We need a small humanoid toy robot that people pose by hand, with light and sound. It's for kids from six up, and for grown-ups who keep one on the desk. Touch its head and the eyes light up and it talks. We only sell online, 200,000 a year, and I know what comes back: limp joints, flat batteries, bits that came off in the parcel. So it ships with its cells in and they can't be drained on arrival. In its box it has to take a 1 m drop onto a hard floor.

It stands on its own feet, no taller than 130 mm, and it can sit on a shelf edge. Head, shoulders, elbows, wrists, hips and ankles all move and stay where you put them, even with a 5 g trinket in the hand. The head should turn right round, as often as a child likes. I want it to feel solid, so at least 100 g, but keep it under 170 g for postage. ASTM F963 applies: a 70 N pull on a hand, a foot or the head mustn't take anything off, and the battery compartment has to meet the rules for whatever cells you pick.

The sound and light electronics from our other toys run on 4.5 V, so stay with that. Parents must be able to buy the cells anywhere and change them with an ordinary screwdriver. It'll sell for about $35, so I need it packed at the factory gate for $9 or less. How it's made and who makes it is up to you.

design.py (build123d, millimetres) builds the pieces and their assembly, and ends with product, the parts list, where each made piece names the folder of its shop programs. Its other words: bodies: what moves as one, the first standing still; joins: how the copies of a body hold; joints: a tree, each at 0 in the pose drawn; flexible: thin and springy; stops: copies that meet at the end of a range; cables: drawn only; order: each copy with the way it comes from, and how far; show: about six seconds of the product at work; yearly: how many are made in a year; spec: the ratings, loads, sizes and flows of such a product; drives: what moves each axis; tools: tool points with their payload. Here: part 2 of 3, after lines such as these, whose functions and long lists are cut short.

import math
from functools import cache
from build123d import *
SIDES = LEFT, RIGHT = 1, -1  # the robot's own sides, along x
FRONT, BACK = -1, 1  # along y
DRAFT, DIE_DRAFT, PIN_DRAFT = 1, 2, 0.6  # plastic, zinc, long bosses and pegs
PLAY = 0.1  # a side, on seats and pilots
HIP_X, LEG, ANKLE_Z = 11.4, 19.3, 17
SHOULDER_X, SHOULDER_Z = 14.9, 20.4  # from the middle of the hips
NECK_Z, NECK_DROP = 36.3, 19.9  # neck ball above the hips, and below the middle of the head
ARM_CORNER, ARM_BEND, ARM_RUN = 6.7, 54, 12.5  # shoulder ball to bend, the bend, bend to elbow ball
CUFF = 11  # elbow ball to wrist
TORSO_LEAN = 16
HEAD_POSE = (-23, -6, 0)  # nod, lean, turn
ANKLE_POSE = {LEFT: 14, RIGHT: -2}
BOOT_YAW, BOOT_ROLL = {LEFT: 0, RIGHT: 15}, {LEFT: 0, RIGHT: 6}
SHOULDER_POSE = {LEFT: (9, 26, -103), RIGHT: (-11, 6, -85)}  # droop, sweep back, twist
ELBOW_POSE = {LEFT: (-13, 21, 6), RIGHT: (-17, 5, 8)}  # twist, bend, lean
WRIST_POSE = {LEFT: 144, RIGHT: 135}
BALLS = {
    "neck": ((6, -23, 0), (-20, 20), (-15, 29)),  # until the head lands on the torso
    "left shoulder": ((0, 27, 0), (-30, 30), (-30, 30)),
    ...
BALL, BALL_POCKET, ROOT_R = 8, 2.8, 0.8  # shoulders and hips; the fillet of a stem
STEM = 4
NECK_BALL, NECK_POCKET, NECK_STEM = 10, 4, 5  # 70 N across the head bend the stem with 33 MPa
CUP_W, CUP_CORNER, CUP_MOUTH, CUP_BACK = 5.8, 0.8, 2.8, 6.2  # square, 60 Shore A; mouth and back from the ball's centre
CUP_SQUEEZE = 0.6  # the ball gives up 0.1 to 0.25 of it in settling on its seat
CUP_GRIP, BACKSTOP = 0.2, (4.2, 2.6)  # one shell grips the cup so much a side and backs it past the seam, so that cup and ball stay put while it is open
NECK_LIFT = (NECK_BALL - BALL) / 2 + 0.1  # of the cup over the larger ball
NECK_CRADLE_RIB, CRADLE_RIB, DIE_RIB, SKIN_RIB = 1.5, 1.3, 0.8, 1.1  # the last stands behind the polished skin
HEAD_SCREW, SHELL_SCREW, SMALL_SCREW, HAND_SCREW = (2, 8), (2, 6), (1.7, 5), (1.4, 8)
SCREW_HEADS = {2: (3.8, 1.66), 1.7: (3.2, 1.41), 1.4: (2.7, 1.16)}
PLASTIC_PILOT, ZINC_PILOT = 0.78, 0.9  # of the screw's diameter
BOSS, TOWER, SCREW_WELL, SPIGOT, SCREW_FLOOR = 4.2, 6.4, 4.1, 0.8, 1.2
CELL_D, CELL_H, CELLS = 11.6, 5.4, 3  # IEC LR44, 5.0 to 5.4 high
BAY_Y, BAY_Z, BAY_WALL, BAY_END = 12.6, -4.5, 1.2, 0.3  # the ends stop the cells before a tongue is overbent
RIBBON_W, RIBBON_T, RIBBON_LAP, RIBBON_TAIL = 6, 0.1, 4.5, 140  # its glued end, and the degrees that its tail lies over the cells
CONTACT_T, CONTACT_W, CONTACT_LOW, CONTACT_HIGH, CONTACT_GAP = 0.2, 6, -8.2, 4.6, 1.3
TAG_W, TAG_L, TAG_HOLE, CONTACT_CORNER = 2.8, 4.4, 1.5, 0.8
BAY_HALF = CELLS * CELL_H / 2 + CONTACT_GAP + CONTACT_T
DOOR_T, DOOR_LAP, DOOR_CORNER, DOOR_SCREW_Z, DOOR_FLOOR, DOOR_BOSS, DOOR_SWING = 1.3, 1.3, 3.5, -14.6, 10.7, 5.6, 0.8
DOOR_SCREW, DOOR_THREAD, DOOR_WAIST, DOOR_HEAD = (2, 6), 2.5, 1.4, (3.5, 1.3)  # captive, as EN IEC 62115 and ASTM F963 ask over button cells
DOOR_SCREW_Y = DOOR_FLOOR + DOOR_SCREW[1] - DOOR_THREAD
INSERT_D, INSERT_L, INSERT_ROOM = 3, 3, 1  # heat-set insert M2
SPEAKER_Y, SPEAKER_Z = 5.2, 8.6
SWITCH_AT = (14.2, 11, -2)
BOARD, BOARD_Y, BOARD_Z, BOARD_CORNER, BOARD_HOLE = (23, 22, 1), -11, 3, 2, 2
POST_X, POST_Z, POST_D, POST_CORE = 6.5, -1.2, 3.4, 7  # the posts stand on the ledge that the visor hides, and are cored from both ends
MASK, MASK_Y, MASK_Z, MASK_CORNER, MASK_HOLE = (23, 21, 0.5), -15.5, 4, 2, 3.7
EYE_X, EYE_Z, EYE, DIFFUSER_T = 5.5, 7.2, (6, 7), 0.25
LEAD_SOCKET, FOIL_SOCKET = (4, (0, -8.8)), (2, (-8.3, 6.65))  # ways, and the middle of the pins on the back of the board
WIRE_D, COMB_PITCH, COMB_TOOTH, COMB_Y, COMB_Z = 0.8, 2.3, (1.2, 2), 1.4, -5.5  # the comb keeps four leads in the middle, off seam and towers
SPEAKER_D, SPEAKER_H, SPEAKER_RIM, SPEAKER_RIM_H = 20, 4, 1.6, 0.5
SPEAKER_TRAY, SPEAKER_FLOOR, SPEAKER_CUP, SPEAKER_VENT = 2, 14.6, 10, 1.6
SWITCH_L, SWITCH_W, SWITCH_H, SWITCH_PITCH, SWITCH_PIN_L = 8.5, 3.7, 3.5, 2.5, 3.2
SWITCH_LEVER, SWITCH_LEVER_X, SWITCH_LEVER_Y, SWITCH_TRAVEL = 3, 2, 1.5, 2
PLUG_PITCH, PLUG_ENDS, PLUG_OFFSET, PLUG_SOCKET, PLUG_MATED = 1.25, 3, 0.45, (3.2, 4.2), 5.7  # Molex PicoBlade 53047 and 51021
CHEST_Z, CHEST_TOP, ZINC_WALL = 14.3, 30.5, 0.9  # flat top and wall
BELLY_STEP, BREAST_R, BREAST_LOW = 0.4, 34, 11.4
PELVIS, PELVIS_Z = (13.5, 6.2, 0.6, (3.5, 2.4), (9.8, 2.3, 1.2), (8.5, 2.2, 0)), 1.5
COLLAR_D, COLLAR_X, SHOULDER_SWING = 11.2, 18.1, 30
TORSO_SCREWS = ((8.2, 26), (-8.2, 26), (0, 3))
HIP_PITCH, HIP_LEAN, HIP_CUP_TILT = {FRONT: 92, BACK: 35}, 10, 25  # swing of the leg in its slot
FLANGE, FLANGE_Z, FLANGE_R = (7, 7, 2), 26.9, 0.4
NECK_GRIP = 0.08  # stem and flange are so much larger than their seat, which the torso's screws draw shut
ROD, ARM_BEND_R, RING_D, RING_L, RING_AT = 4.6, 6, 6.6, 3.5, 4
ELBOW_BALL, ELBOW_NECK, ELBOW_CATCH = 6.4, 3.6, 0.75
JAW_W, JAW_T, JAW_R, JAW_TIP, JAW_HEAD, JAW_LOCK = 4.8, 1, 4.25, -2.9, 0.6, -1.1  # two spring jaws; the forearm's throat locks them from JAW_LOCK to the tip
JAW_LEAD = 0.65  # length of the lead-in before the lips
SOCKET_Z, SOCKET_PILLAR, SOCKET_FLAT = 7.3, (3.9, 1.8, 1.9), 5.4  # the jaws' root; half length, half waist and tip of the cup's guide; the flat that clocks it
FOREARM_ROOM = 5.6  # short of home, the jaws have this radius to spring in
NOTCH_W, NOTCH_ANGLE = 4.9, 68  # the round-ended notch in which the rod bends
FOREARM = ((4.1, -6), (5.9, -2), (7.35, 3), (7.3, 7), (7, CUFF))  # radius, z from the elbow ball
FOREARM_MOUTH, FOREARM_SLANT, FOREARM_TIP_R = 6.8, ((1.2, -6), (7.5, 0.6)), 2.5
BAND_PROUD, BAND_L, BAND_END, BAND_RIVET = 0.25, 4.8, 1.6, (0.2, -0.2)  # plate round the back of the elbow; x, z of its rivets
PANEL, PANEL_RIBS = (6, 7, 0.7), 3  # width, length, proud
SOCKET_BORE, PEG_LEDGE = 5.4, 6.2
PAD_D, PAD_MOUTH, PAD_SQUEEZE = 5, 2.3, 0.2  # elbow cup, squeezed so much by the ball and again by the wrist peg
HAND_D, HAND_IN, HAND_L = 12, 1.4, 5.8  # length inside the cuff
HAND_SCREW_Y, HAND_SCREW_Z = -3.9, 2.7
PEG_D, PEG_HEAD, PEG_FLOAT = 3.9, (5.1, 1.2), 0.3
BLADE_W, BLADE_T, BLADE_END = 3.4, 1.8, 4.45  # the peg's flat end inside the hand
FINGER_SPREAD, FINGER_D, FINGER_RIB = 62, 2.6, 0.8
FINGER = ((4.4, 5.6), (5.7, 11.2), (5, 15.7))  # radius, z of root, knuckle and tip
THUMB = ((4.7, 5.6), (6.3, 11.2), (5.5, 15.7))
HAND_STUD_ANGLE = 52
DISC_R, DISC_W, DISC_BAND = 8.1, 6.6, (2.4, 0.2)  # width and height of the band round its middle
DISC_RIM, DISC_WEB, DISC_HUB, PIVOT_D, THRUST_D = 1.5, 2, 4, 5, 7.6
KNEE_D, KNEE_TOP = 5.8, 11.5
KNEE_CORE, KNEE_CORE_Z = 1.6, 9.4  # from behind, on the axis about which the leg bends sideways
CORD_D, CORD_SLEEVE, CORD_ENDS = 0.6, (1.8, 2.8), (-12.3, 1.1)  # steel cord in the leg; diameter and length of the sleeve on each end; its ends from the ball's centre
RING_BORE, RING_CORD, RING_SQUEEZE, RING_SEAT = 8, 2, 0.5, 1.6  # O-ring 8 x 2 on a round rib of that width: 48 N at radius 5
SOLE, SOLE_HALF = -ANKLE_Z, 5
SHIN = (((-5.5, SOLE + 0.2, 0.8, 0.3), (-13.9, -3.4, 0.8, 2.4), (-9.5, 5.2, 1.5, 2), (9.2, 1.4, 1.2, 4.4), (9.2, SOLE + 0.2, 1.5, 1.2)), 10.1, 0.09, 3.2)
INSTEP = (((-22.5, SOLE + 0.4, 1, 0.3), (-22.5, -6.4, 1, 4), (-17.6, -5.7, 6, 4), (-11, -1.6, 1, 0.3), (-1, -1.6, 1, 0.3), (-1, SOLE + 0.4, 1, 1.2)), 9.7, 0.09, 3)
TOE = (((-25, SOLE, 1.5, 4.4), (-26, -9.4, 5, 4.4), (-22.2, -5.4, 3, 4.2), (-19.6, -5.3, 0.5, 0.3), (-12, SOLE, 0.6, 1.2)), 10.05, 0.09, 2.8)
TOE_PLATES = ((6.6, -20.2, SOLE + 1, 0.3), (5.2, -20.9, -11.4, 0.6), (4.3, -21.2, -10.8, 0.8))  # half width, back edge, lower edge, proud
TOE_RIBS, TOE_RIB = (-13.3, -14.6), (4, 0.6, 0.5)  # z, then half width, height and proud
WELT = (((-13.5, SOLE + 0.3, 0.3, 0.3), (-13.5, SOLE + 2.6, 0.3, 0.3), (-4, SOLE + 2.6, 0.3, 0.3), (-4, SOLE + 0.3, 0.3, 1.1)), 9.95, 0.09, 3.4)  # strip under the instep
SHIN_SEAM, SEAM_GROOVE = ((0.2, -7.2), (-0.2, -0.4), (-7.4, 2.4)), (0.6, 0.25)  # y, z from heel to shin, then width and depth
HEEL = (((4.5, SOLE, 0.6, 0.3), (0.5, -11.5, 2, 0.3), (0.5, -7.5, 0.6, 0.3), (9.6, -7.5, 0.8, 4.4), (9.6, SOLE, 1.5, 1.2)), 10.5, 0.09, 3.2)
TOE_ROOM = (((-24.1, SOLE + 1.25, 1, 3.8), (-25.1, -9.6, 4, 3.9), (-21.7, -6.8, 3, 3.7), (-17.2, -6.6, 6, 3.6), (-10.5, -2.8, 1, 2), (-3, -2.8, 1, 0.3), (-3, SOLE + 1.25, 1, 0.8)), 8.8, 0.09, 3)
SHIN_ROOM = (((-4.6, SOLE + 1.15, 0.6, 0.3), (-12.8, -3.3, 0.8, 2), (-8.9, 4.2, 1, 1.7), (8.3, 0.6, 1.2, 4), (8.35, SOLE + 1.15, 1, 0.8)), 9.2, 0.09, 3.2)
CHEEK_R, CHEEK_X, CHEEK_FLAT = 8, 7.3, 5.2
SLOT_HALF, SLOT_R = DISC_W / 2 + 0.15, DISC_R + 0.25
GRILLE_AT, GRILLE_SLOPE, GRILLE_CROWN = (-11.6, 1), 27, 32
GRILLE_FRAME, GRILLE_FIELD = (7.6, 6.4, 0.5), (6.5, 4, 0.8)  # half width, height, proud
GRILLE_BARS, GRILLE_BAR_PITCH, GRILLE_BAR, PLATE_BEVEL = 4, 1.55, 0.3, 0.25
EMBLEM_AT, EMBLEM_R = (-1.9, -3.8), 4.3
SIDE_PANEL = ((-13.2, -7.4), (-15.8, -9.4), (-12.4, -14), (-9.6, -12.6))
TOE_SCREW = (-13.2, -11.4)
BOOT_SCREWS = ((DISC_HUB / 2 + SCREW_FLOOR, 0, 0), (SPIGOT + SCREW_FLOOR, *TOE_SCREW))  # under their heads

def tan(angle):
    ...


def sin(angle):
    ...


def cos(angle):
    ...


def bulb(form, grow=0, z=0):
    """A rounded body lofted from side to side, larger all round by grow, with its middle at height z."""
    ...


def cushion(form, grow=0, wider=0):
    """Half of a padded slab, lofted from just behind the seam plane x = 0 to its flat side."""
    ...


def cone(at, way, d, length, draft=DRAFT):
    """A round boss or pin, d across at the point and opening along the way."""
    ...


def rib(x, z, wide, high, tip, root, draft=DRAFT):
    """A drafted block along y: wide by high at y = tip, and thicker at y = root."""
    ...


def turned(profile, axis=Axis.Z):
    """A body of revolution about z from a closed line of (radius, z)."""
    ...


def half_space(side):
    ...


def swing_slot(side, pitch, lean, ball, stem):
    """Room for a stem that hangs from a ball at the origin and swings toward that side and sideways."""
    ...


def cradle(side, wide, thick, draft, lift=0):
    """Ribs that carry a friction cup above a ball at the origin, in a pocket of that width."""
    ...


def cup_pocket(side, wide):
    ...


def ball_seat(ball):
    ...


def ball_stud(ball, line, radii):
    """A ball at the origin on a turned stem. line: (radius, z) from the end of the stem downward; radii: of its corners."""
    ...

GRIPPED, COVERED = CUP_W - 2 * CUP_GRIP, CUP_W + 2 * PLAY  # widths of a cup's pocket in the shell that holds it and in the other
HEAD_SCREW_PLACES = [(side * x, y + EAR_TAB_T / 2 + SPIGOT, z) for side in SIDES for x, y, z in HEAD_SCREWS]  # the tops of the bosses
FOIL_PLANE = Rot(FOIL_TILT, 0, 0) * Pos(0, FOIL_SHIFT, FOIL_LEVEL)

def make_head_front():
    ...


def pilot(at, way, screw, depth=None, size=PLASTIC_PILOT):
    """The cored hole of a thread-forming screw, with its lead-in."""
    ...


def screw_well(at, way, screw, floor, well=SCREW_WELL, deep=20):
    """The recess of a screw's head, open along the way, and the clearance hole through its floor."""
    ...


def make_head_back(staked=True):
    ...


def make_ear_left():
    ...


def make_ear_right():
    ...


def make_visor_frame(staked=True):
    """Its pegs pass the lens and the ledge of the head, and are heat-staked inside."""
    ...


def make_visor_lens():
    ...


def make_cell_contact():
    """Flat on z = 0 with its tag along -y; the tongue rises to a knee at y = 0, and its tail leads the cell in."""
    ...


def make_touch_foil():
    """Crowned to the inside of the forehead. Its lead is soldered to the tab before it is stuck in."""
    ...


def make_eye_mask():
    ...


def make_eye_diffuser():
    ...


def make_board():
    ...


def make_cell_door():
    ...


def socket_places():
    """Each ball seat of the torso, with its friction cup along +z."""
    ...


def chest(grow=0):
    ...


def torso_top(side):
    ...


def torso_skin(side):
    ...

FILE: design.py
def torso_room(side):
    with BuildPart() as room:
        add(chest(-ZINC_WALL - (BELLY_STEP - 0.1) * (side == FRONT)))
        add(bulb(PELVIS, -ZINC_WALL, PELVIS_Z) & rib(0, 0, 2 * (HIP_X - BALL / 2 - PLAY - ZINC_WALL - 12 * tan(DIE_DRAFT)), 20, side * 12, -side, DIE_DRAFT))
        split(bisect_by=torso_top(side).offset(-ZINC_WALL), keep=Keep.BOTTOM)
    return room.part


def torso_fittings(side):
    with BuildPart() as fittings:
        for place in socket_places():
            add(place * cradle(side, GRIPPED if side == FRONT else COVERED, DIE_RIB, DIE_DRAFT))
        for hand in SIDES:  # flank that holds the shoulder ball
            add(rib(hand * (SHOULDER_X + 1), SHOULDER_Z, 4, 13, 0, side * 14, DIE_DRAFT))
            add(rib(hand * (TORSO_SCREWS[0][0] + 0.7), TORSO_SCREWS[0][1] - BOSS / 2, 1.8, 1.4, 0, side * 14, DIE_DRAFT))  # ties the boss to the cradle
        add(rib(0, FLANGE_Z + 1.5, FLANGE[0] + (2 if side == FRONT else 4), FLANGE[2] + 5, 0, side * 14, DIE_DRAFT))  # holds the neck post
        add(flange_wedge(side, 14, -NECK_GRIP, 1), mode=Mode.SUBTRACT)
        for x, z in TORSO_SCREWS:
            add(cone((x, 0, z), (0, side, 0), BOSS if side == FRONT else TOWER, 16, DIE_DRAFT))
    return fittings.part


def flange_wedge(side, length, grow=0, past=0):
    """One half of the neck post's flange, or of its channel: both taper alike from the seam."""
    less = 2 * length * tan(DRAFT) - grow
    return rib(0, FLANGE_Z, FLANGE[0] - less, FLANGE[2] - less, side * length, -side * past)


def neck_hole(side):
    r, low = (NECK_STEM - NECK_GRIP) / 2, FLANGE_Z + FLANGE[2] / 2
    bore = ((0, low - 0.2), (r + FLANGE_R + 0.2, low - 0.2), (r, low + FLANGE_R), (r, CHEST_TOP - 0.4), (r + 0.3, CHEST_TOP + 0.2), (0, CHEST_TOP + 0.2))
    return Rot(0, 0, -side * 90) * turned(bore)


def torso_sockets(side):
    """Seats and openings for the five limbs."""
    r = (ROD + PLAY) / 2  # the rod stops on this cone
    flare = turned(((0, 0), (r / cos(SHOULDER_SWING), 0), (r / cos(SHOULDER_SWING) + 5 * tan(SHOULDER_SWING), -5), (0, -5)))
    sockets = [place * cut for place in socket_places() for cut in (ball_seat(BALL), cup_pocket(side, GRIPPED if side == FRONT else COVERED))]
    sockets += [place * Rot(0, 0, 45) * flare for place in socket_places()[:2]]
    sockets += [Pos(hand * HIP_X, 0, 0) * swing_slot(side, HIP_PITCH[side], HIP_LEAN, BALL, STEM) for hand in SIDES]
    return sockets + [neck_hole(side)]


def torso_shell(side):
    with BuildPart() as shell:
        add(torso_skin(side))
        add(torso_room(side) - torso_fittings(side), mode=Mode.SUBTRACT)
        add(half_space(-side), mode=Mode.SUBTRACT)
        wide, high = BACKSTOP
        for place in socket_places():  # the front backs the whole of each cup, and the back is notched for it
            if side == FRONT:
                add(place * rib(0, CUP_BACK + DIE_RIB / 2 - PLAY, wide, DIE_RIB, high, -0.5))
            else:
                add(place * rib(0, CUP_BACK + DIE_RIB / 2, wide + 2 * PLAY, DIE_RIB + 0.6, high + PLAY, -1), mode=Mode.SUBTRACT)
        for cut in torso_sockets(side):
            add(cut, mode=Mode.SUBTRACT)
    return shell.part


def make_torso_front():
    with BuildPart() as casting:
        add(torso_shell(FRONT))
        for x, z in TORSO_SCREWS:
            add(cone((x, SPIGOT, z), (0, -1, 0), BOSS - 0.4, 2, DIE_DRAFT))
            add(pilot((x, SPIGOT, z), (0, -1, 0), SHELL_SCREW, size=ZINC_PILOT), mode=Mode.SUBTRACT)
    return casting.part


def torso_wells():
    return [screw_well((x, SPIGOT + SCREW_FLOOR, z), (0, 1, 0), SHELL_SCREW, SCREW_FLOOR) for x, z in TORSO_SCREWS]


def make_torso_back():
    with BuildPart() as casting:
        add(torso_shell(BACK))
        for x, z in TORSO_SCREWS:
            add(cone((x, SPIGOT, z), (0, -1, 0), BOSS - 0.4 + 2 * PLAY, 2, DIE_DRAFT), mode=Mode.SUBTRACT)
        add(torso_wells(), mode=Mode.SUBTRACT)
    return casting.part


def cored_ball():
    """A ball with a pocket on each side along x, so that it doesn't sink."""
    with BuildPart() as ball:
        Sphere(BALL / 2, rotation=(0, 0, 45))
        for side in SIDES:
            add(cone((side * 0.8, 0, 0), (side, 0, 0), BALL_POCKET, 4, 3), mode=Mode.SUBTRACT)
    return ball.part


def make_neck_post():
    r, top = NECK_STEM / 2, FLANGE_Z + FLANGE[2] / 2 - NECK_Z
    with BuildPart() as post:
        add(ball_stud(NECK_BALL, ((r, top), (r + FLANGE_R + 0.1, top), (r + FLANGE_R + 0.1, top - 1)), (FLANGE_R,)))
        for side in (FRONT, BACK):
            add(Pos(0, 0, -NECK_Z) * flange_wedge(side, FLANGE[1] / 2))
            add(cone((0, side, 0), (0, side, 0), NECK_POCKET, 5, 3), mode=Mode.SUBTRACT)  # so that the ball doesn't sink
    return post.part


def make_friction_cup():
    with BuildPart() as cup:
        with BuildSketch(Plane.XY.offset(CUP_MOUTH)):
            RectangleRounded(CUP_W, CUP_W, CUP_CORNER)
        extrude(amount=CUP_BACK - CUP_MOUTH, taper=DRAFT)
        with Locations((0, 0, -CUP_SQUEEZE)):
            Sphere(BALL / 2, mode=Mode.SUBTRACT)
    return cup.part


def make_elbow_cup():
    with BuildPart() as cup:
        with Locations((0, 0, PAD_MOUTH)):
            Cone(PAD_D / 2, PAD_D / 2 - 0.1, PEG_LEDGE - PEG_HEAD[1] + PAD_SQUEEZE - PAD_MOUTH, align=(Align.CENTER, Align.CENTER, Align.MIN))
        with Locations((0, 0, -PAD_SQUEEZE)):
            Sphere(ELBOW_BALL / 2, mode=Mode.SUBTRACT)
    return cup.part


# ---------------------------------------------------------------- arms

ELBOW = Pos(ARM_CORNER, 0, 0) * Rot(0, 90 + ARM_BEND, 0) * Pos(0, 0, ARM_RUN)  # on the upper arm, z along the rod


def upper_arm_core():
    """The hole that keeps elbow ball and ring from sinking."""
    return ELBOW * turned(((0, -ARM_RUN + 2), (0.6, -ARM_RUN + 2), (0.75, -1), (1, 0), (1.1, 4), (0, 4)))


def make_upper_arm():
    tangent = ARM_BEND_R * tan(ARM_BEND / 2)
    with BuildPart() as arm:
        with BuildLine(Plane.XZ) as path:
            FilletPolyline((BALL / 4, 0), (ARM_CORNER, 0), (ARM_CORNER + (tangent + 1) * cos(ARM_BEND), -(tangent + 1) * sin(ARM_BEND)), radius=ARM_BEND_R)
        with BuildSketch(Plane.YZ.offset(BALL / 4)):
            Circle(ROD / 2)
        sweep(path=path.line)
        add(cored_ball(), rotation=(0, 0, 90))
        with BuildSketch(Plane(ELBOW * Rot(90, 0, 0))) as section:
            ring = RING_AT - ARM_RUN
            Polygon((0, ring - RING_L / 2), (RING_D / 2, ring - RING_L / 2), (RING_D / 2, ring + RING_L / 2), (ELBOW_NECK / 2 + 0.2, ring + RING_L / 2 + 0.1), (ELBOW_NECK / 2, 0), (0, 0), align=None)
            fillet(section.vertices().group_by(lambda v: round(abs(v.X), 2))[-1], 0.9)
        revolve(axis=Axis(ELBOW))
        with Locations(ELBOW):
            Sphere(ELBOW_BALL / 2)
        add(upper_arm_core(), mode=Mode.SUBTRACT)
    return arm.part


FOREARM_PARTING = FOREARM[2][1]
SOCKET_END = CUFF - HAND_IN - PEG_FLOAT


def barrel(grow):
    with BuildPart() as solid:
        with BuildSketch(Plane.XZ) as section:
            with BuildLine():
                line = [(r + grow, z) for r, z in FOREARM]
                ThreePointArc(*line[:3])
                ThreePointArc(*line[2:])
                Polyline(line[-1], (0, CUFF), (0, line[0][1]), line[0])
            make_face()
            fillet([v for v in section.vertices() if v.X > 1 and v.Y != FOREARM_PARTING and abs(v.Y - FOREARM_PARTING) > 1], 0.5)
        revolve(axis=Axis.Z)
    return solid.part


def elbow_notch():
    r, long = NOTCH_W / 2, 14
    with BuildPart() as notch:
        with BuildSketch(Plane((0, 0, 0), x_dir=(0, 1, 0), z_dir=(sin(NOTCH_ANGLE), 0, -cos(NOTCH_ANGLE)))):
            with BuildLine():
                flanks = [(side * r * cos(DRAFT), r * sin(DRAFT)) for side in SIDES]
                mouth = [(x + side * long * tan(DRAFT), y - long) for (x, y), side in zip(flanks, SIDES)]
                ThreePointArc(flanks[0], (0, r), flanks[1])
                Polyline(flanks[1], mouth[1], mouth[0], flanks[0])
            make_face()
        extrude(amount=long)
        split(bisect_by=Plane.YZ.offset(1))
    return notch.part


def forearm_mouth():
    """Cored from the elbow end; the ball and the ring of the upper arm pass it freely."""
    with BuildPart() as mouth:
        add(turned(((0, -8), (FOREARM_MOUTH / 2 + 0.05, -8), (FOREARM_MOUTH / 2, JAW_TIP), (0, JAW_TIP))))
        add(elbow_notch())
    return mouth.part


def make_forearm():
    (x0, z0), (x1, z1) = FOREARM_SLANT
    wide, long, proud = PANEL
    with BuildPart() as sleeve:
        add(barrel(0))
        with Locations((BAND_END, 0, FOREARM_PARTING)):
            band = Box(12, 20, BAND_L, align=(Align.MAX, Align.CENTER, Align.MAX), mode=Mode.PRIVATE)
        add(band & barrel(BAND_PROUD).translate((-BAND_PROUD, 0, 0)))
        for side in (FRONT, BACK):
            foot, normal = barrel(BAND_PROUD).find_intersection_points(Axis((BAND_RIVET[0], side * 10, BAND_RIVET[1]), (0, -side, 0)))[0]
            add(Solid.make_sphere(1.6, Plane(foot - normal * 1.3, z_dir=normal), angle1=20))
        for count, grow in ((1, proud - 0.25), (PANEL_RIBS, proud)):
            with BuildSketch(Plane.XY.offset(FOREARM_PARTING)):
                with Locations((6, 0)), GridLocations(0, wide / count, 1, count):
                    Rectangle(6, wide / count - 0.4 * (count > 1))
            add(extrude(amount=long - 0.3 * (count > 1), taper=DRAFT, mode=Mode.PRIVATE) & barrel(grow))
        with BuildSketch(Plane.XZ) as outline:
            Polygon((-9, z0 + 3.4), (-x0, z0 + 0.01), (x0, z0 + 0.01), (x1, z1), (x1 + 2, z1 + 2), (x1 + 2, CUFF + 1), (-9, CUFF + 1), align=None)
            fillet(outline.vertices().group_by(Axis.Y)[0], FOREARM_TIP_R)
        extrude(amount=10, both=True, mode=Mode.INTERSECT)
        add(forearm_mouth(), mode=Mode.SUBTRACT)
        add(forearm_bore(), mode=Mode.SUBTRACT)
    return sleeve.part


def forearm_bore():
    """The throat that locks the jaws, the room in which they spring, the socket's seat and the cuff, all cored from the wrist end."""
    throat, cuff, floor = JAW_R, HAND_D / 2 + PLAY, JAW_TIP - PLAY
    with BuildPart() as bore:
        add(turned(((0, floor), (throat, floor), (throat + 0.02, JAW_LOCK), (FOREARM_ROOM - 0.4, JAW_LOCK + 0.9), (FOREARM_ROOM - 0.05, 2), (FOREARM_ROOM, SOCKET_Z),
                    (cuff - 0.06, SOCKET_Z), (cuff, CUFF + 1), (0, CUFF + 1))))
        with Locations((-SOCKET_FLAT - PLAY, 0, SOCKET_END)):
            Box(2, HAND_D, SOCKET_END, align=(Align.MAX, Align.CENTER, Align.MAX), mode=Mode.SUBTRACT)
    return bore.part


def along_arm(y, wide, high, tip, root):
    """A drafted block along z: wide by high at z = tip, and thicker at z = root."""
    return Rot(90, 0, 0) * rib(0, -y, wide, high, tip, root, DRAFT / 2)


def socket_windows():
    """Openings in the socket's base, through which the mould reaches the seats of the jaws."""
    low, high = SOCKET_PILLAR[1], JAW_R - JAW_T
    return [along_arm(side * (low + high) / 2, JAW_W + 0.4, high - low, JAW_HEAD, CUFF) for side in SIDES]


def socket_seat():
    r = ELBOW_BALL / 2 + 0.02
    with BuildPart() as seat:
        with BuildSketch(Plane.XZ):
            with BuildLine():
                CenterArc((0, 0), r, -90, 90)
                Polyline((r, 0), (r + 0.01, JAW_HEAD + 0.2), (0, JAW_HEAD + 0.2), (0, -r))
            make_face()
        revolve(axis=Axis.Z)
    return seat.part


def make_elbow_socket():
    """It holds wrist peg, cup and elbow ball. Its jaws spring over each of them, and can't open again once it is home in the forearm."""
    lip, r = ELBOW_BALL / 2 - ELBOW_CATCH, HAND_D / 2
    half, wide, tip = SOCKET_PILLAR
    with BuildPart() as socket:
        add(along_arm(0, JAW_W, 2 * JAW_R, JAW_TIP, SOCKET_Z + 1))
        add(turned(((0, JAW_TIP), (JAW_R - 0.3, JAW_TIP), (JAW_R - 0.02, JAW_TIP + 0.3), (JAW_R, JAW_LOCK + 0.1), (r, JAW_LOCK + 3.5), (r, CUFF), (0, CUFF))), mode=Mode.INTERSECT)
        with BuildSketch(Plane.YZ):  # the gap between the jaws, with its lead-in
            gap = ((lip + ELBOW_CATCH + 0.1, JAW_TIP - 0.1), (lip, JAW_TIP + JAW_LEAD), (lip, CUFF))
            Polygon(*gap, *[(-y, z) for y, z in gap[::-1]], align=None)
        extrude(amount=JAW_W, both=True, mode=Mode.SUBTRACT)
        add(socket_seat(), mode=Mode.SUBTRACT)
        add(along_arm(0, 2 * half, 2 * wide + 0.6, tip, SOCKET_Z + 1))  # guides the cup, and stops the ball
        add(turned(((0, SOCKET_Z), (r - 0.3, SOCKET_Z), (r - 0.02, SOCKET_Z + 0.3), (r, SOCKET_END), (0, SOCKET_END))))
        with Locations((-SOCKET_FLAT, 0, 0)):
            Box(2, HAND_D, CUFF, align=(Align.MAX, Align.CENTER, Align.MIN), mode=Mode.SUBTRACT)
        add(socket_windows(), mode=Mode.SUBTRACT)
        add(along_arm(0, PEG_D - 1.2, 2 * lip, PEG_LEDGE - 1, CUFF), mode=Mode.SUBTRACT)
        peg = PEG_D / 2 + PLAY
        add(turned(((0, tip - 0.1), (SOCKET_BORE / 2 + 0.3, tip - 0.1), (SOCKET_BORE / 2, tip + 0.3), (SOCKET_BORE / 2 - 0.05, PEG_LEDGE), (peg, PEG_LEDGE), (peg + 0.05, CUFF), (0, CUFF))), mode=Mode.SUBTRACT)
    return socket.part


def digit(line, angle):
    """A finger of three joints on the hand's rim, at that angle from +y."""
    root, knuckle, tip = (Vector(r * sin(angle), r * cos(angle), z) for r, z in line)
    first, second = (knuckle - root).normalized(), (tip - knuckle).normalized()
    r, core = FINGER_D / 2, FINGER_D / 2 - 0.2
    with BuildPart() as finger:
        length = (knuckle - root).length
        add(Plane(root, z_dir=first).location * turned(((0, -0.8), (r - 0.1, -0.8), (r - 0.1, 0.8), (core, 1.2), (r, 1.6), (r, length - 0.6), (core - 0.1, length), (0, length))))
        with Locations(knuckle):
            Sphere(core + 0.05)
        length = (tip - knuckle).length
        add(Plane(knuckle, z_dir=second).location * turned(((0, 0), (core - 0.1, 0), (r, 0.6), (r - 0.05, length - 1.6), (core, length - 1.2), (core - 0.05, length), (0, length))))
        with Locations(tip):
            Sphere(core + 0.05)
        back = Vector(0, math.copysign(1, cos(angle)), 0)  # a rib along the back of the middle joint
        back = (back - second * back.dot(second)).normalized()
        add(Solid.make_cylinder(FINGER_RIB / 2, length - 2.5, Plane(knuckle + second * 0.75 + back * (r - FINGER_RIB / 4), z_dir=second)))
        out = Vector(math.copysign(1, sin(angle)), 0, 0) if abs(sin(angle)) > 0.5 else Vector(0, cos(angle), 0)
        with Locations(knuckle + out * 1.2):
            block = Box(1.6, 1.6, 2.4, mode=Mode.PRIVATE)
        add(block.solid().fillet(0.35, block.edges()))
    return finger.part


def make_wrist_peg():
    """Its head bears on the ledge of the elbow socket; the hand's screw passes through its blade."""
    ledge = PEG_LEDGE - CUFF
    with BuildPart() as peg:
        with BuildSketch(Plane.XZ) as section:
            Polygon((0, ledge - PEG_HEAD[1]), (PEG_HEAD[0] / 2, ledge - PEG_HEAD[1]), (PEG_HEAD[0] / 2, ledge), (PEG_D / 2, ledge), (PEG_D / 2, -HAND_IN), (0, -HAND_IN), align=None)
            chamfer(section.vertices().group_by(Axis.X)[-1].sort_by(Axis.Y)[0], 0.2)
        revolve(axis=Axis.Z)
        with BuildSketch(Plane.XZ) as blade:
            with Locations((0, BLADE_END)):
                Rectangle(BLADE_W, BLADE_END + HAND_IN, align=(Align.CENTER, Align.MAX))
            fillet(blade.vertices().group_by(Axis.Y)[-1], 1)
            with Locations((0, HAND_SCREW_Z)):
                Circle(HAND_SCREW[0] / 2 + PLAY, mode=Mode.SUBTRACT)
        extrude(amount=BLADE_T / 2, both=True)
    return peg.part


def hand_half(side):
    """Half of the round base, with half of the pocket for the wrist peg; side is the sign of y."""
    with BuildPart() as half:
        add(turned(((0, -HAND_IN), (1, -HAND_IN), (HAND_D / 2 - 0.4, -HAND_IN + 0.1), (HAND_D / 2, -HAND_IN + 0.5), (HAND_D / 2, 1), (HAND_D / 2 - 0.25, HAND_L - 0.4), (HAND_D / 2 - 0.6, HAND_L), (1, HAND_L - 0.15), (0, HAND_L - 0.15))))
        add(half_space(-side), mode=Mode.SUBTRACT)
        add(rib(0, BLADE_END + PLAY - 4, BLADE_W + 2 * PLAY, 8, side * BLADE_T / 2, -side), mode=Mode.SUBTRACT)
        for x in (-3.6, 3.6):
            add(rib(x, (HAND_L - HAND_IN) / 2, 1.2, 4.2, side * 2.4, -side, 3), mode=Mode.SUBTRACT)
    return half.part


def make_hand_fingers():
    with BuildPart() as hand:
        add(hand_half(BACK))
        for angle in (-FINGER_SPREAD, 0, FINGER_SPREAD):
            add(digit(FINGER, angle))
        add(rib(0, HAND_L / 2 - 0.1, 3.2, 4.2, HAND_D / 2 + 0.3, 4.5, 8))  # plate on the back of the hand
        add(pilot((0, BLADE_T / 2, HAND_SCREW_Z), (0, 1, 0), HAND_SCREW, 4), mode=Mode.SUBTRACT)
    return hand.part


def hand_well():
    return screw_well((0, HAND_SCREW_Y, HAND_SCREW_Z), (0, -1, 0), HAND_SCREW, -HAND_SCREW_Y, 3)


def make_hand_thumb():
    with BuildPart() as hand:
        add(hand_half(FRONT))
        add(digit(THUMB, 180))
        for side in SIDES:
            with Locations((side * 4.6 * sin(HAND_STUD_ANGLE), -4.6 * cos(HAND_STUD_ANGLE), HAND_SCREW_Z)):
                Sphere(1.7)
        add(hand_well(), mode=Mode.SUBTRACT)
    return hand.part


# ---------------------------------------------------------------- legs

def leg_core():
    """The hole that keeps the ball from sinking; it ends above the stem, and its pin holds the cord's upper sleeve in the mould."""
    return turned(((0, -1.5), (1.3, -1.5), (1.4, 5), (0, 5)))


def knee_core():
    """Its pin backs the cord's lower sleeve in the mould."""
    return cone((0, CORD_SLEEVE[0] / 2 - 0.2, KNEE_CORE_Z - LEG), (0, 1, 0), KNEE_CORE, 11)


def make_leg():
    knee, (band, high) = KNEE_TOP - LEG, DISC_BAND
    with BuildPart() as leg:
        add(ball_stud(BALL, ((STEM / 2, knee + 0.3), (KNEE_D / 2, knee - 0.6), (KNEE_D / 2, DISC_R - LEG - 1.2)), (ROOT_R, ROOT_R)))
        hub = ((PIVOT_D / 2 + PLAY, DISC_HUB / 2), (RING_BORE / 2 - 0.3, DISC_HUB / 2), (RING_BORE / 2, DISC_HUB / 2 - 0.3), (RING_BORE / 2 + 0.03, DISC_WEB / 2))  # carries the O-ring
        rim = ((DISC_R - DISC_RIM - 0.1, DISC_WEB / 2), (DISC_R - DISC_RIM, DISC_W / 2), (DISC_R - 0.5, DISC_W / 2), (DISC_R - high - 0.06, DISC_W / 2 - 0.25))
        profile = (*hub, *rim, (DISC_R - high, band / 2 + 0.1), (DISC_R - 0.02, band / 2))
        add(Pos(0, 0, -LEG) * Rot(0, 90, 0) * turned((*profile, (DISC_R, 0), *[(r, -x) for r, x in profile[::-1]])))
        add([leg_core(), knee_core()], mode=Mode.SUBTRACT)
        add(make_leg_cord(), mode=Mode.SUBTRACT)  # moulded in
    return leg.part


GRILLE = Pos(0, *GRILLE_AT) * Rot(-GRILLE_SLOPE, 0, 0)  # z up the shin, -y out of it


def shin_grille():
    def plate(x0, x1, high, proud, bar=False):
        with BuildPart() as part:
            with Locations((0, GRILLE_CROWN - proud, 0)):
                Cylinder(GRILLE_CROWN, high)
            with Locations(((x0 + x1) / 2, 0, 0)):
                Box(x1 - x0, 3.6, 10, mode=Mode.INTERSECT)
            rim = part.faces().filter_by(GeomType.CYLINDER).edges()
            chamfer(rim.filter_by(Axis.Z) if bar else rim, PLATE_BEVEL)
        return part.part

    with BuildPart() as grille:
        for half, high, proud in (GRILLE_FRAME, GRILLE_FIELD):
            add(plate(-1, half, high, proud))
        for k in range(GRILLE_BARS):
            bar = plate((k + 0.18) * GRILLE_BAR_PITCH, (k + 0.82) * GRILLE_BAR_PITCH, GRILLE_FIELD[1] + 1, GRILLE_FIELD[2] + GRILLE_BAR, bar=True)
            add(bar & Pos(0, -GRILLE_FIELD[2], 0) * Rot(GRILLE_SLOPE, 0, 0) * Box(20, 4, GRILLE_FIELD[1] - 1.2, mode=Mode.PRIVATE))
    return GRILLE * grille.part


def cheek(wall):
    """The dome beside the ankle disc."""
    r, x, flat = CHEEK_R - wall, CHEEK_X - wall, CHEEK_FLAT - wall / 2
    with BuildPart() as dome:
        with BuildSketch(Plane.XZ):
            with BuildLine():
                Polyline((x, -flat), (x + 0.2, 0), (-1, 0), (-1, -r - 0.1), (SLOT_HALF, -r))
                RadiusArc((SLOT_HALF, -r), (x, -flat), -6)
            make_face()
        revolve(axis=Axis.X)
    return dome.part


def ankle_slot():
    with BuildPart() as slot:
        with Locations(Rot(0, 90, 0) * Pos(0, 0, -1)):
            Cone(SLOT_R + 0.1, SLOT_R, SLOT_HALF + 1, align=(Align.CENTER, Align.CENTER, Align.MIN))
    return slot.part


def toe_plate(half, back, low, proud):
    with BuildPart() as plate:
        add(cushion(TOE, proud))
        with Locations((half, back, low)):
            Box(half + 0.5, 10, 15, align=(Align.MAX, Align.MAX, Align.MIN), mode=Mode.INTERSECT)
        crown = plate.faces().filter_by(GeomType.BSPLINE).edges()
        flanks = plate.faces().filter_by(GeomType.PLANE).sort_by(Axis.X)[1:].edges()
        chamfer([edge for edge in flanks if edge in crown], PLATE_BEVEL)
    return plate.part


def toe_ribs():
    half, high, proud = TOE_RIB
    with BuildPart() as ribs:
        with Locations([(half, TOE_PLATES[0][1] - 3, z) for z in TOE_RIBS]):
            Box(half + 0.5, 10, high, align=(Align.MAX, Align.MAX, Align.CENTER))
        add(cushion(TOE, proud), mode=Mode.INTERSECT)
    return ribs.part


def shin_seam():
    """The groove in the boot's side, from the heel past the ankle to the top of the shin."""
    wide, deep = SEAM_GROOVE
    with BuildPart() as groove:
        with BuildSketch(Plane((boot_side(0) - deep, 0, 0), x_dir=(0, 1, 0), z_dir=(1, 0, SHIN[2]))):
            with BuildLine():
                FilletPolyline(*SHIN_SEAM, radius=2)
                offset(amount=wide / 2)
            make_face()
        extrude(amount=2, dir=(1, 0, 0))
    return groove.part

@cache
def boot_shell():
    """What the inner and the outer half share, on the +x side of the seam."""
    with BuildPart() as shell:
        for form in (SHIN, INSTEP, TOE, HEEL, WELT):
            add(cushion(form))
        for plate in TOE_PLATES:
            add(toe_plate(*plate))
        add(toe_ribs())
        add(cheek(0))
        add(shin_grille())
        for cut in (cushion(TOE_ROOM), cushion(SHIN_ROOM), cheek(ZINC_WALL), ankle_slot(), shin_seam()):
            add(cut, mode=Mode.SUBTRACT)
        split(bisect_by=Plane.YZ)
    return shell.part


def ankle_boss(x, d):
    """From its face at x out to the wall."""
    return cone((x, 0, 0), (1, 0, 0), d, 8, DIE_DRAFT) & (cushion(SHIN_ROOM, 0.4, 0.4) + cheek(0.4))


def boot_side(z):
    """x of the shin's flat side."""
    return SHIN[1] - SHIN[2] * (z - SOLE)


RING_X = DISC_WEB / 2 + RING_CORD - RING_SQUEEZE


@cache
def make_left_boot_outer():
    y, z = EMBLEM_AT
    with BuildPart() as casting:
        add(boot_shell())
        side = Plane((boot_side(z), y, z), z_dir=(1, 0, SHIN[2])).location
        add(side * turned(((0, 0.6), (1.1, 0.45), (1.3, 0.15), (2, 0.15), (2.2, 0.6), (EMBLEM_R - 0.7, 0.5), (EMBLEM_R - 0.55, 0.25), (EMBLEM_R, 0.2), (EMBLEM_R + 0.3, -0.7), (0, -0.7))))
        mean = RING_BORE + RING_CORD
        add(ankle_boss(RING_X, mean + RING_SEAT) - cone((12, 0, 0), (-1, 0, 0), mean - RING_SEAT - 2 * (12 - RING_X) * tan(DIE_DRAFT), 10, DIE_DRAFT))
        add(cone((-DISC_HUB / 2, 0, 0), (1, 0, 0), PIVOT_D - 0.1, DISC_HUB + 1))
        add(ankle_boss(RING_X, PIVOT_D + 0.3))
        add(cone((-SPIGOT, *TOE_SCREW), (1, 0, 0), BOSS - 0.4, 9.5, DIE_DRAFT))
        add(pilot((-DISC_HUB / 2, 0, 0), (1, 0, 0), SHELL_SCREW, 7, ZINC_PILOT), mode=Mode.SUBTRACT)
        add(pilot((-SPIGOT, *TOE_SCREW), (1, 0, 0), SHELL_SCREW, size=ZINC_PILOT), mode=Mode.SUBTRACT)
        with BuildSketch(Plane((INSTEP[1] - 0.3 + INSTEP[2] * SOLE, 0, 0), x_dir=(0, 1, 0), z_dir=(1, 0, INSTEP[2]))) as panel:
            Polygon(*SIDE_PANEL, align=None)
            fillet(panel.vertices(), 0.5)
        extrude(amount=2, dir=(1, 0, 0), mode=Mode.SUBTRACT)
    return casting.part


def boot_wells():
    return [screw_well(at, (1, 0, 0), SHELL_SCREW, SCREW_FLOOR) for at in BOOT_SCREWS]


@cache
def make_right_boot_inner():
    with BuildPart() as casting:
        add(boot_shell())
        add(ankle_boss(DISC_HUB / 2, THRUST_D))
        add(cone((0, *TOE_SCREW), (1, 0, 0), TOWER, 8.7, DIE_DRAFT))
        with Locations(Pos(0, TOE_SCREW[0], SOLE + 2.1) * Rot(0, 0, -90)):  # ties the tower to the sole
            add(rib(0, 0, 1.6, 2, 0, 8.9))
        add(cone((SPIGOT, *TOE_SCREW), (-1, 0, 0), BOSS - 0.4 + 2 * PLAY, 2, DIE_DRAFT), mode=Mode.SUBTRACT)
        add(boot_wells(), mode=Mode.SUBTRACT)
    return casting.part


def make_right_boot_outer():
    with BuildPart() as casting:
        add(make_left_boot_outer().mirror(Plane.YZ))
    return casting.part


def make_left_boot_inner():
    with BuildPart() as casting:
        add(make_right_boot_inner().mirror(Plane.YZ))
    return casting.part


# ---------------------------------------------------------------- bought parts

def cross_head_screw(shank, d, head, high):
    """A pan head with a cross recess on a shank of (radius, z), from its tip up to z = 0."""
    with BuildPart() as screw:
        add(turned((*shank, (head / 2, 0), (head / 2, 0.55 * high), (0.34 * head, high), (0, high))))
        for plane in (Plane.XZ, Plane.YZ):
            with BuildSketch(plane):
                Polygon((0.33 * head, high + 0.1), (-0.33 * head, high + 0.1), (0, 0.2 * high), align=None)
            extrude(amount=0.11 * d, both=True, mode=Mode.SUBTRACT)
    return screw.part


def make_screw(size):
    """Thread-forming."""
    d, length = size
    return cross_head_screw(((0, -length), (0.1 * d, -length), (d / 2, 0.8 * d - length), (d / 2, 0)), d, *SCREW_HEADS[d])


def make_door_screw():
    """Captive: a short thread at the end of a waisted shank."""
    d, length = DOOR_SCREW
    shank = ((0, -length), (d / 2 - 0.25, -length), (d / 2, 0.25 - length), (d / 2, DOOR_THREAD - length), (DOOR_WAIST / 2, DOOR_THREAD - length), (DOOR_WAIST / 2, 0))
    return cross_head_screw(shank, d, *DOOR_HEAD)


def make_door_insert():
    with BuildPart() as insert:
        Cylinder(INSERT_D / 2, INSERT_L, align=(Align.CENTER, Align.CENTER, Align.MAX))
        Hole(DOOR_SCREW[0] / 2)
    return insert.part


def make_pull_ribbon():
    """Stuck to the upper wall of the bay, it runs under the middle cell and lies over it with its tail, which lifts the cell out."""
    r = CELL_D / 2 + 0.2
    with BuildPart() as ribbon:
        with BuildSketch():
            with Locations((0, r)):
                Rectangle(RIBBON_W, RIBBON_T, align=(Align.CENTER, Align.MAX))
        section = ribbon.pending_faces[0]
        revolve(axis=Axis.X, revolution_arc=180 + RIBBON_TAIL)
        extrude(section, amount=RIBBON_LAP, dir=(0, tan(DRAFT), -1))
    return ribbon.part


def plug_outline(ways, grow=0):
    """With a key rib at each end, off the middle."""
    long, wide = (ways - 1) * PLUG_PITCH + PLUG_ENDS, PLUG_SOCKET[0]
    with BuildSketch() as outline:
        with Locations((0, PLUG_OFFSET)):
            Rectangle(long - 1.3 + 2 * grow, wide - 0.8 + 2 * grow)
        Rectangle(long - 0.7 + 2 * grow, 0.8 + 2 * grow)
    return outline.sketch


def make_socket(ways):
    with BuildPart() as socket:
        with Locations((0, PLUG_OFFSET, 0)):
            Box((ways - 1) * PLUG_PITCH + PLUG_ENDS, *PLUG_SOCKET, align=(Align.CENTER, Align.CENTER, Align.MIN))
        with BuildSketch(Plane.XY.offset(1)):
            add(plug_outline(ways))
        extrude(amount=PLUG_MATED, mode=Mode.SUBTRACT)
    return socket.part


def make_plug(ways):
    with BuildPart() as plug:
        with BuildSketch(Plane.XY.offset(1)):
            add(plug_outline(ways, 0.01))
        extrude(amount=PLUG_MATED - 1)
    return plug.part


def make_friction_ring():
    with BuildPart() as ring:
        Torus((RING_BORE + RING_CORD) / 2, RING_CORD / 2)
    return ring.part


def make_leg_cord():
    """It keeps the foot on if the stem breaks. A sleeve is crimped on each end."""
    r, sleeve, long = CORD_D / 2, CORD_SLEEVE[0] / 2, CORD_SLEEVE[1]
    low, top = CORD_ENDS
    return turned(((0, low), (sleeve, low), (sleeve, low + long), (r, low + long), (r, top - long), (sleeve, top - long), (sleeve, top), (0, top)))


def make_cell():
    with BuildPart() as cell:
        Cylinder(CELL_D / 2, CELL_H - 0.3, align=(Align.CENTER, Align.CENTER, Align.MIN))
        fillet(cell.edges().filter_by(GeomType.CIRCLE), 0.5)
        Cylinder(CELL_D / 2 - 1.3, CELL_H, align=(Align.CENTER, Align.CENTER, Align.MIN))  # the minus cap
    return cell.part


def make_switch_body():
    with BuildPart() as body:
        with Locations((0, 0, SWITCH_H)):
            Box(SWITCH_L - 0.4, SWITCH_W - 0.4, SWITCH_H, align=(Align.CENTER, Align.CENTER, Align.MAX))
            Box(SWITCH_L, SWITCH_W, SWITCH_H - 0.8, align=(Align.CENTER, Align.CENTER, Align.MAX))  # steel frame
            Box(SWITCH_LEVER_X + SWITCH_TRAVEL + 0.2, SWITCH_LEVER_Y + 0.2, 2, mode=Mode.SUBTRACT)
        with GridLocations(SWITCH_PITCH, 0, 3, 1):
            Box(0.6, 0.4, SWITCH_PIN_L, align=(Align.CENTER, Align.CENTER, Align.MAX))
    return body.part


def make_switch_lever():
    with BuildPart() as lever:
        with Locations((-SWITCH_TRAVEL / 2, 0, SWITCH_H - 0.95)):
            Box(SWITCH_LEVER_X, SWITCH_LEVER_Y, SWITCH_LEVER + 0.95, align=(Align.CENTER, Align.CENTER, Align.MIN))
    return lever.part


def make_speaker_basket():
    a, b, g = SPEAKER_D / 2 - SPEAKER_RIM - 0.8, SPEAKER_FLOOR / 2, -SPEAKER_RIM_H
    with BuildPart() as basket:
        with BuildSketch(Plane.XZ):  # 0.5 mm sheet, pressed to a tray with a flat rim
            with BuildLine():
                Polyline((0, -SPEAKER_TRAY), (b, -SPEAKER_TRAY), (a, g), (SPEAKER_D / 2, g), (SPEAKER_D / 2, g - 0.5), (a + 0.5, g - 0.5), (b + 0.4, -SPEAKER_TRAY - 0.5), (0, -SPEAKER_TRAY - 0.5), close=True)
            make_face()
        revolve(axis=Axis.Z)
        with PolarLocations((SPEAKER_CUP + SPEAKER_FLOOR) / 4, 6):
            Cylinder(SPEAKER_VENT / 2, 100, mode=Mode.SUBTRACT)
        with Locations((0, 0, -SPEAKER_H)):
            Cylinder(SPEAKER_CUP / 2, SPEAKER_H - SPEAKER_TRAY, align=(Align.CENTER, Align.CENTER, Align.MIN))  # the magnet in its cup
        fillet(basket.edges().group_by(Axis.Z)[0], 0.5)
    return basket.part


def make_speaker_cone():
    a, g, c = SPEAKER_D / 2 - SPEAKER_RIM, -SPEAKER_RIM_H, SPEAKER_CUP * 0.36
    roll, low = 0.07 * SPEAKER_D, -SPEAKER_TRAY + 0.6
    with BuildPart() as film:
        with BuildSketch(Plane.XZ):  # rim, roll, cone and dome: one curve drawn twice, 0.25 mm apart
            with BuildLine():
                for up in (0, 0.25):
                    Line((a - 0.02, g + up), (a - 0.8, g + up))
                    ThreePointArc((a - 0.8, g + up), (a - 0.8 - roll / 2, g + up + 0.1 * roll), (a - 0.8 - roll, g + up))
                    Line((a - 0.8 - roll, g + up), (c, low + up))
                    ThreePointArc((c, low + up), (c / 2, low + up + 0.19 * c), (0, low + up + 0.25 * c))
                Line((a - 0.02, g), (a - 0.02, g + 0.25))
                Line((0, low + 0.25 * c), (0, low + 0.25 * c + 0.25))
            make_face()
        revolve(axis=Axis.Z)
    return film.part


def make_speaker_gasket():
    with BuildPart() as gasket:
        Cylinder(SPEAKER_D / 2, SPEAKER_RIM_H, align=(Align.CENTER, Align.CENTER, Align.MAX))
        Cylinder(SPEAKER_D / 2 - SPEAKER_RIM, SPEAKER_RIM_H, align=(Align.CENTER, Align.CENTER, Align.MAX), mode=Mode.SUBTRACT)
    return gasket.part


def make_speaker_terminals():
    wide = (SPEAKER_FLOOR - SPEAKER_CUP) / 2 - 0.6
    with BuildPart() as terminals:
        with Locations((0, -(SPEAKER_FLOOR + SPEAKER_CUP) / 4, -SPEAKER_TRAY - 0.5)):
            Box(SPEAKER_CUP * 0.38, wide, 0.6, align=(Align.CENTER, Align.CENTER, Align.MAX))
        with Locations((-SPEAKER_CUP * 0.1, -(SPEAKER_FLOOR + SPEAKER_CUP) / 4, -SPEAKER_TRAY - 1.1), (SPEAKER_CUP * 0.1, -(SPEAKER_FLOOR + SPEAKER_CUP) / 4, -SPEAKER_TRAY - 1.1)):
            Cylinder(min(wide, SPEAKER_CUP * 0.2) * 0.4, 0.2, align=(Align.CENTER, Align.CENTER, Align.MAX))  # solder
    return terminals.part


# ---------------------------------------------------------------- the pose

def places():
    """Where each link stands, with both boots on the floor."""
    heights = {side: (ANKLE_Z + LEG * cos(ANKLE_POSE[side])) * cos(BOOT_ROLL[side]) + SOLE_HALF * sin(abs(BOOT_ROLL[side])) for side in SIDES}
    roll = math.degrees(math.asin((heights[RIGHT] - heights[LEFT]) / (2 * HIP_X)))
    torso = Pos(0, 0, sum(heights.values()) / 2) * Rot(0, roll, 0) * Rot(TORSO_LEAN, 0, 0)
    at = {"torso": torso, "neck": torso * Pos(0, 0, NECK_Z)}
    at["head"] = at["neck"] * Rot(*HEAD_POSE) * Pos(0, 0, NECK_DROP)
    for side in SIDES:
        at["leg", side] = Pos((torso * Pos(side * HIP_X, 0, 0)).position) * Rot(0, 0, BOOT_YAW[side]) * Rot(0, BOOT_ROLL[side], 0) * Rot(-ANKLE_POSE[side], 0, 0)
        at["boot", side] = at["leg", side] * Pos(0, 0, -LEG) * Rot(ANKLE_POSE[side], 0, 0)
        droop, sweep_back, twist = SHOULDER_POSE[side]
        at["arm", side] = torso * Pos(side * SHOULDER_X, 0, SHOULDER_Z) * Rot(0, 0, 90 - side * 90) * Rot(0, droop, side * sweep_back) * Rot(side * twist, 0, 0)
        twist, bend, lean = ELBOW_POSE[side]
        at["forearm", side] = at["arm", side] * ELBOW * Rot(0, 0, side * twist) * Rot(0, bend, 0) * Rot(side * lean, 0, 0)
        at["hand", side] = at["forearm", side] * Pos(0, 0, CUFF) * Rot(0, 0, side * WRIST_POSE[side])
    return at


AT = places()
HEAD_AT, TORSO_AT = AT["head"], AT["torso"]
TO_BACK, TO_FRONT = Rot(-90, 0, 0), Rot(90, 0, 0)  # turn z that way
BOARD_AT = HEAD_AT * Pos(0, BOARD_Y, BOARD_Z) * TO_FRONT
SPEAKER_AT = HEAD_AT * Pos(0, SPEAKER_Y, SPEAKER_Z) * TO_BACK
SWITCH_PLACE = HEAD_AT * Pos(SWITCH_AT) * TO_BACK * Rot(0, 0, -90)
FOIL_AT = HEAD_AT * FOIL_PLANE
LEAD_SOCKET_AT, FOIL_SOCKET_AT = (BOARD_AT * Pos(*at, 0) * Rot(0, 180, 0) for _, at in (LEAD_SOCKET, FOIL_SOCKET))
CONTACT_AT = {side: HEAD_AT * Pos(side * BAY_HALF, BAY_Y, BAY_Z) * Rot(0, -side * 90, 0) for side in SIDES}

if __name__ == "__main__":
    upper_arm, forearm, elbow_socket, fingers, thumb, leg = make_upper_arm(), make_forearm(), make_elbow_socket(), make_hand_fingers(), make_hand_thumb(), make_leg()
    friction_cup, elbow_cup, peg, friction_ring, contact, cell = make_friction_cup(), make_elbow_cup(), make_wrist_peg(), make_friction_ring(), make_cell_contact(), make_cell()
    leg_cord = make_leg_cord()
    head_screw, shell_screw, small_screw, hand_screw = (make_screw(size) for size in (HEAD_SCREW, SHELL_SCREW, SMALL_SCREW, HAND_SCREW))
    assembly = Compound(children=[
        TORSO_AT * make_torso_front(),  # Torso front-1
        TORSO_AT * make_torso_back(),  # Torso back-1
        *[TORSO_AT * Pos(x, SPIGOT + SCREW_FLOOR, z) * TO_BACK * shell_screw for x, z in TORSO_SCREWS],  # Torso screw
        *[place * friction_cup for place in (*[TORSO_AT * socket for socket in socket_places()], HEAD_AT * Pos(0, 0, NECK_LIFT - NECK_DROP))],  # Friction cup
        AT["neck"] * make_neck_post(),  # Neck post-1
        HEAD_AT * make_head_front(),  # Head front-1
        HEAD_AT * make_head_back(),  # Head back-1
        HEAD_AT * make_ear_left(),  # Left ear-1
        HEAD_AT * make_ear_right(),  # Right ear-1
        HEAD_AT * make_visor_frame(),  # Visor frame-1
        HEAD_AT * make_visor_lens(),  # Visor lens-1
        *[HEAD_AT * Pos(x, y + SCREW_FLOOR, z) * TO_BACK * head_screw for x, y, z in HEAD_SCREW_PLACES],  # Head screw
        HEAD_AT * Pos(0, MASK_Y, MASK_Z) * TO_FRONT * make_eye_mask(),  # Eye mask-1
        HEAD_AT * Pos(0, MASK_Y + DIFFUSER_T, MASK_Z) * TO_FRONT * make_eye_diffuser(),  # Eye diffuser-1
        FOIL_AT * make_touch_foil(),  # Touch foil-1
        BOARD_AT * make_board(),  # Board-1
        *[HEAD_AT * Pos(side * POST_X, BOARD_Y, POST_Z) * TO_BACK * small_screw for side in SIDES],  # Board screw
        LEAD_SOCKET_AT * make_socket(LEAD_SOCKET[0]),  # Lead socket-1
        LEAD_SOCKET_AT * make_plug(LEAD_SOCKET[0]),  # Lead plug-1
        FOIL_SOCKET_AT * make_socket(FOIL_SOCKET[0]),  # Foil socket-1
        FOIL_SOCKET_AT * make_plug(FOIL_SOCKET[0]),  # Foil plug-1
        SPEAKER_AT * make_speaker_basket(),  # Speaker basket-1
        SPEAKER_AT * make_speaker_cone(),  # Speaker cone-1
        SPEAKER_AT * make_speaker_gasket(),  # Speaker gasket-1
        SPEAKER_AT * make_speaker_terminals(),  # Speaker terminals-1
        SWITCH_PLACE * make_switch_body(),  # Switch body-1
        SWITCH_PLACE * make_switch_lever(),  # Switch lever-1
        *[CONTACT_AT[side] * contact for side in SIDES],  # Cell contact
        *[HEAD_AT * Pos((CELLS / 2 - k) * CELL_H, BAY_Y, BAY_Z) * Rot(0, -90, 0) * cell for k in range(CELLS)],  # Cell
        HEAD_AT * make_cell_door(),  # Cell door-1
        HEAD_AT * Pos(0, DOOR_SCREW_Y, DOOR_SCREW_Z) * TO_BACK * make_door_screw(),  # Door screw-1
        HEAD_AT * Pos(0, DOOR_FLOOR, DOOR_SCREW_Z) * TO_BACK * make_door_insert(),  # Door insert-1
        HEAD_AT * Pos(0, BAY_Y, BAY_Z) * TO_FRONT * make_pull_ribbon(),  # Pull ribbon-1
        *[AT["arm", side] * upper_arm for side in SIDES],  # Upper arm
        *[AT["forearm", side] * forearm for side in SIDES],  # Forearm
        *[AT["forearm", side] * elbow_socket for side in SIDES],  # Elbow socket
        *[AT["forearm", side] * elbow_cup for side in SIDES],  # Elbow cup
        *[AT["hand", side] * peg for side in SIDES],  # Wrist peg
        *[AT["hand", side] * fingers for side in SIDES],  # Hand fingers
        *[AT["hand", side] * thumb for side in SIDES],  # Hand thumb
        *[AT["hand", side] * Pos(0, HAND_SCREW_Y, HAND_SCREW_Z) * TO_FRONT * hand_screw for side in SIDES],  # Hand screw
        *[AT["leg", side] * leg for side in SIDES],  # Leg
        *[AT["leg", side] * leg_cord for side in SIDES],  # Leg cord
        AT["boot", LEFT] * make_left_boot_outer(),  # Left boot outer-1
        AT["boot", LEFT] * make_left_boot_inner(),  # Left boot inner-1
        AT["boot", RIGHT] * make_right_boot_outer(),  # Right boot outer-1
        AT["boot", RIGHT] * make_right_boot_inner(),  # Right boot inner-1
        *[AT["boot", side] * Pos(side * (DISC_WEB / 2 + RING_X) / 2, 0, 0) * Rot(0, 90, 0) * friction_ring for side in SIDES],  # Friction ring
        *[AT["boot", side] * Pos(-side * x, y, z) * Rot(0, -side * 90, 0) * shell_screw for side in SIDES for x, y, z in BOOT_SCREWS],  # Boot screw
    ])


# ---------------------------------------------------------------- the product

def point(place, *at):
    return list((place * Pos(*at)).position) if at else list(place.position)


def way(place, *along):
    return list(((place * Pos(*along)).position - place.position).normalized())


def copies(name, count, first=1):
    return [f"{name}-{k}" for k in range(first, first + count)]


def made(folder, material, finish, **more):
    return {"folder": folder, "material": material, "finish": finish, **more}


def tapping(size):
    return {"bought": f"TAPPING {size[0]}x{size[1]}"}


def put(names, place, *along, travel=30):
    return {"put": [names] if isinstance(names, str) else names, "from": way(place, *along), "travel": travel}


def straight(name, tilt=0, lean=0):
    """The values that set a ball joint straight, or that far from it."""
    return {f"{name}.{axis}": centre + more for axis, centre, more in zip(("tilt", "lean", "turn"), BALLS[name][0], (tilt, lean, 0))}


def ball_joint(name, on, moves, place, holds_by, after=(), **more):
    (tilt, lean, _), tilts, leans = BALLS[name]
    return {"name": name, "type": "ball", "on": on, "moves": moves, "at": point(place), "axis": way(place, 0, 0, 1),
            "range": {"tilt": [tilt + end for end in tilts], "lean": [lean + end for end in leans], "turn": [-180, 180]},  # turns without end
            "after": straight(name) | dict(after), "holds_by": holds_by, **more}


def wire(colour, *through):
    return {"d": WIRE_D, "finish": f"{colour} plastic", "through": [["head", point(place, *at), way(place, *along)] for place, at, along in through]}


def plug_way(place, ways, pin):
    return place, ((pin - (ways + 1) / 2) * PLUG_PITCH, 0, PLUG_MATED), (0, 0, -1)


def slack(*points):
    """A loop in the free middle of the head: each point with the way that the lead runs there."""
    return [(HEAD_AT, at, along) for at, along in points]


def supply_loop(side):
    """Through an outer slot of the comb, and on with enough slack to be plugged in while the shells lie apart."""
    return slack(((side * 1.5 * COMB_PITCH, COMB_Y + 1.2, COMB_Z), (0, 0, -1)), ((side * 6, 0.6, -9.6), (side, -0.8, 0)), ((side * 8, -3.2, -5), (0, -0.2, 1)),
                 ((side * 8, -3.6, -1), (0, 0, 1)), ((side * 5, -2.2, 2.2), (-side, 0.5, 0)), ((side * 2.2, -1, -1.6), (0, 0, -1)))


def speaker_loop(side):
    return slack(((side * 0.5 * COMB_PITCH, COMB_Y + 1.2, COMB_Z), (0, 0, -1)), ((side * 3, -0.6, -9.8), (side * 0.7, -1, 0)), ((side * 5, -4.6, -5.5), (0, -0.3, 1)),
                 ((side * 4.6, -6, 1), (0, 0, 1)), ((side * 2.6, -4, 4.6), (-side, 1, 0)), ((side * 0.6, -1.6, 0), (0, 0, -1)))


def tag(side, *along):
    return CONTACT_AT[side], (0, CONTACT_LOW - TAG_L + 0.3, CONTACT_T / 2), along


def speaker_terminal(side):
    return SPEAKER_AT, (side * SPEAKER_CUP * 0.1, -(SPEAKER_FLOOR + SPEAKER_CUP) / 4, -SPEAKER_TRAY - 1.4), (0, 1, 0)


TOY_PULL = 70  # newtons, ASTM F963
WHITE, BLACK, ORANGE = "#f2f1ec plastic", "#161616 plastic", "#e8480f"
SPEAKER = {"bought": "small loudspeaker 20 x 4, 100 ohm, 0.2 W"}
SPEAKER_PARTS = ["Speaker basket-1", "Speaker cone-1", "Speaker gasket-1", "Speaker terminals-1"]
SWITCH = {"bought": "slide switch SPDT, 8.5 x 3.7, 2 mm travel, lever 3"}
NYLON = {"material": "PA6", "finish": "white plastic"}
LIMBS = ((LEFT, "left", 1), (RIGHT, "right", 2))  # side, its name, the number of its copies
LEG_RAISED = {LEFT: straight("left hip", lean=88), RIGHT: straight("right hip", tilt=88)}  # out of the other boot's way

bodies = {
    "torso": ["Torso front-1", "Torso back-1", "Neck post-1", *copies("Torso screw", 3), *copies("Friction cup", 4)],
    "head": ["Head front-1", "Head back-1", "Left ear-1", "Right ear-1", "Visor frame-1", "Visor lens-1", *copies("Head screw", 4), "Friction cup-5",
             "Eye mask-1", "Eye diffuser-1", "Touch foil-1", "Board-1", *copies("Board screw", 2), *SPEAKER_PARTS, "Switch body-1",
             *copies("Cell contact", 2), *copies("Cell", CELLS), "Cell door-1", "Door screw-1", "Door insert-1", "Pull ribbon-1",
             "Lead socket-1", "Lead plug-1", "Foil socket-1", "Foil plug-1"],
    "switch lever": ["Switch lever-1"],
}
joints = [
    ball_joint("neck", "torso", "head", HEAD_AT * Pos(0, 0, -NECK_DROP), ["Friction cup-5", "Neck post-1"]),
    {"name": "switch", "type": "slide", "on": "head", "moves": "switch lever", "at": point(SWITCH_PLACE, 0, 0, SWITCH_H / 2),
     "axis": way(SWITCH_PLACE, 1, 0, 0), "range": [0, SWITCH_TRAVEL], "holds_by": ["Switch body-1", "Switch lever-1"]},
]
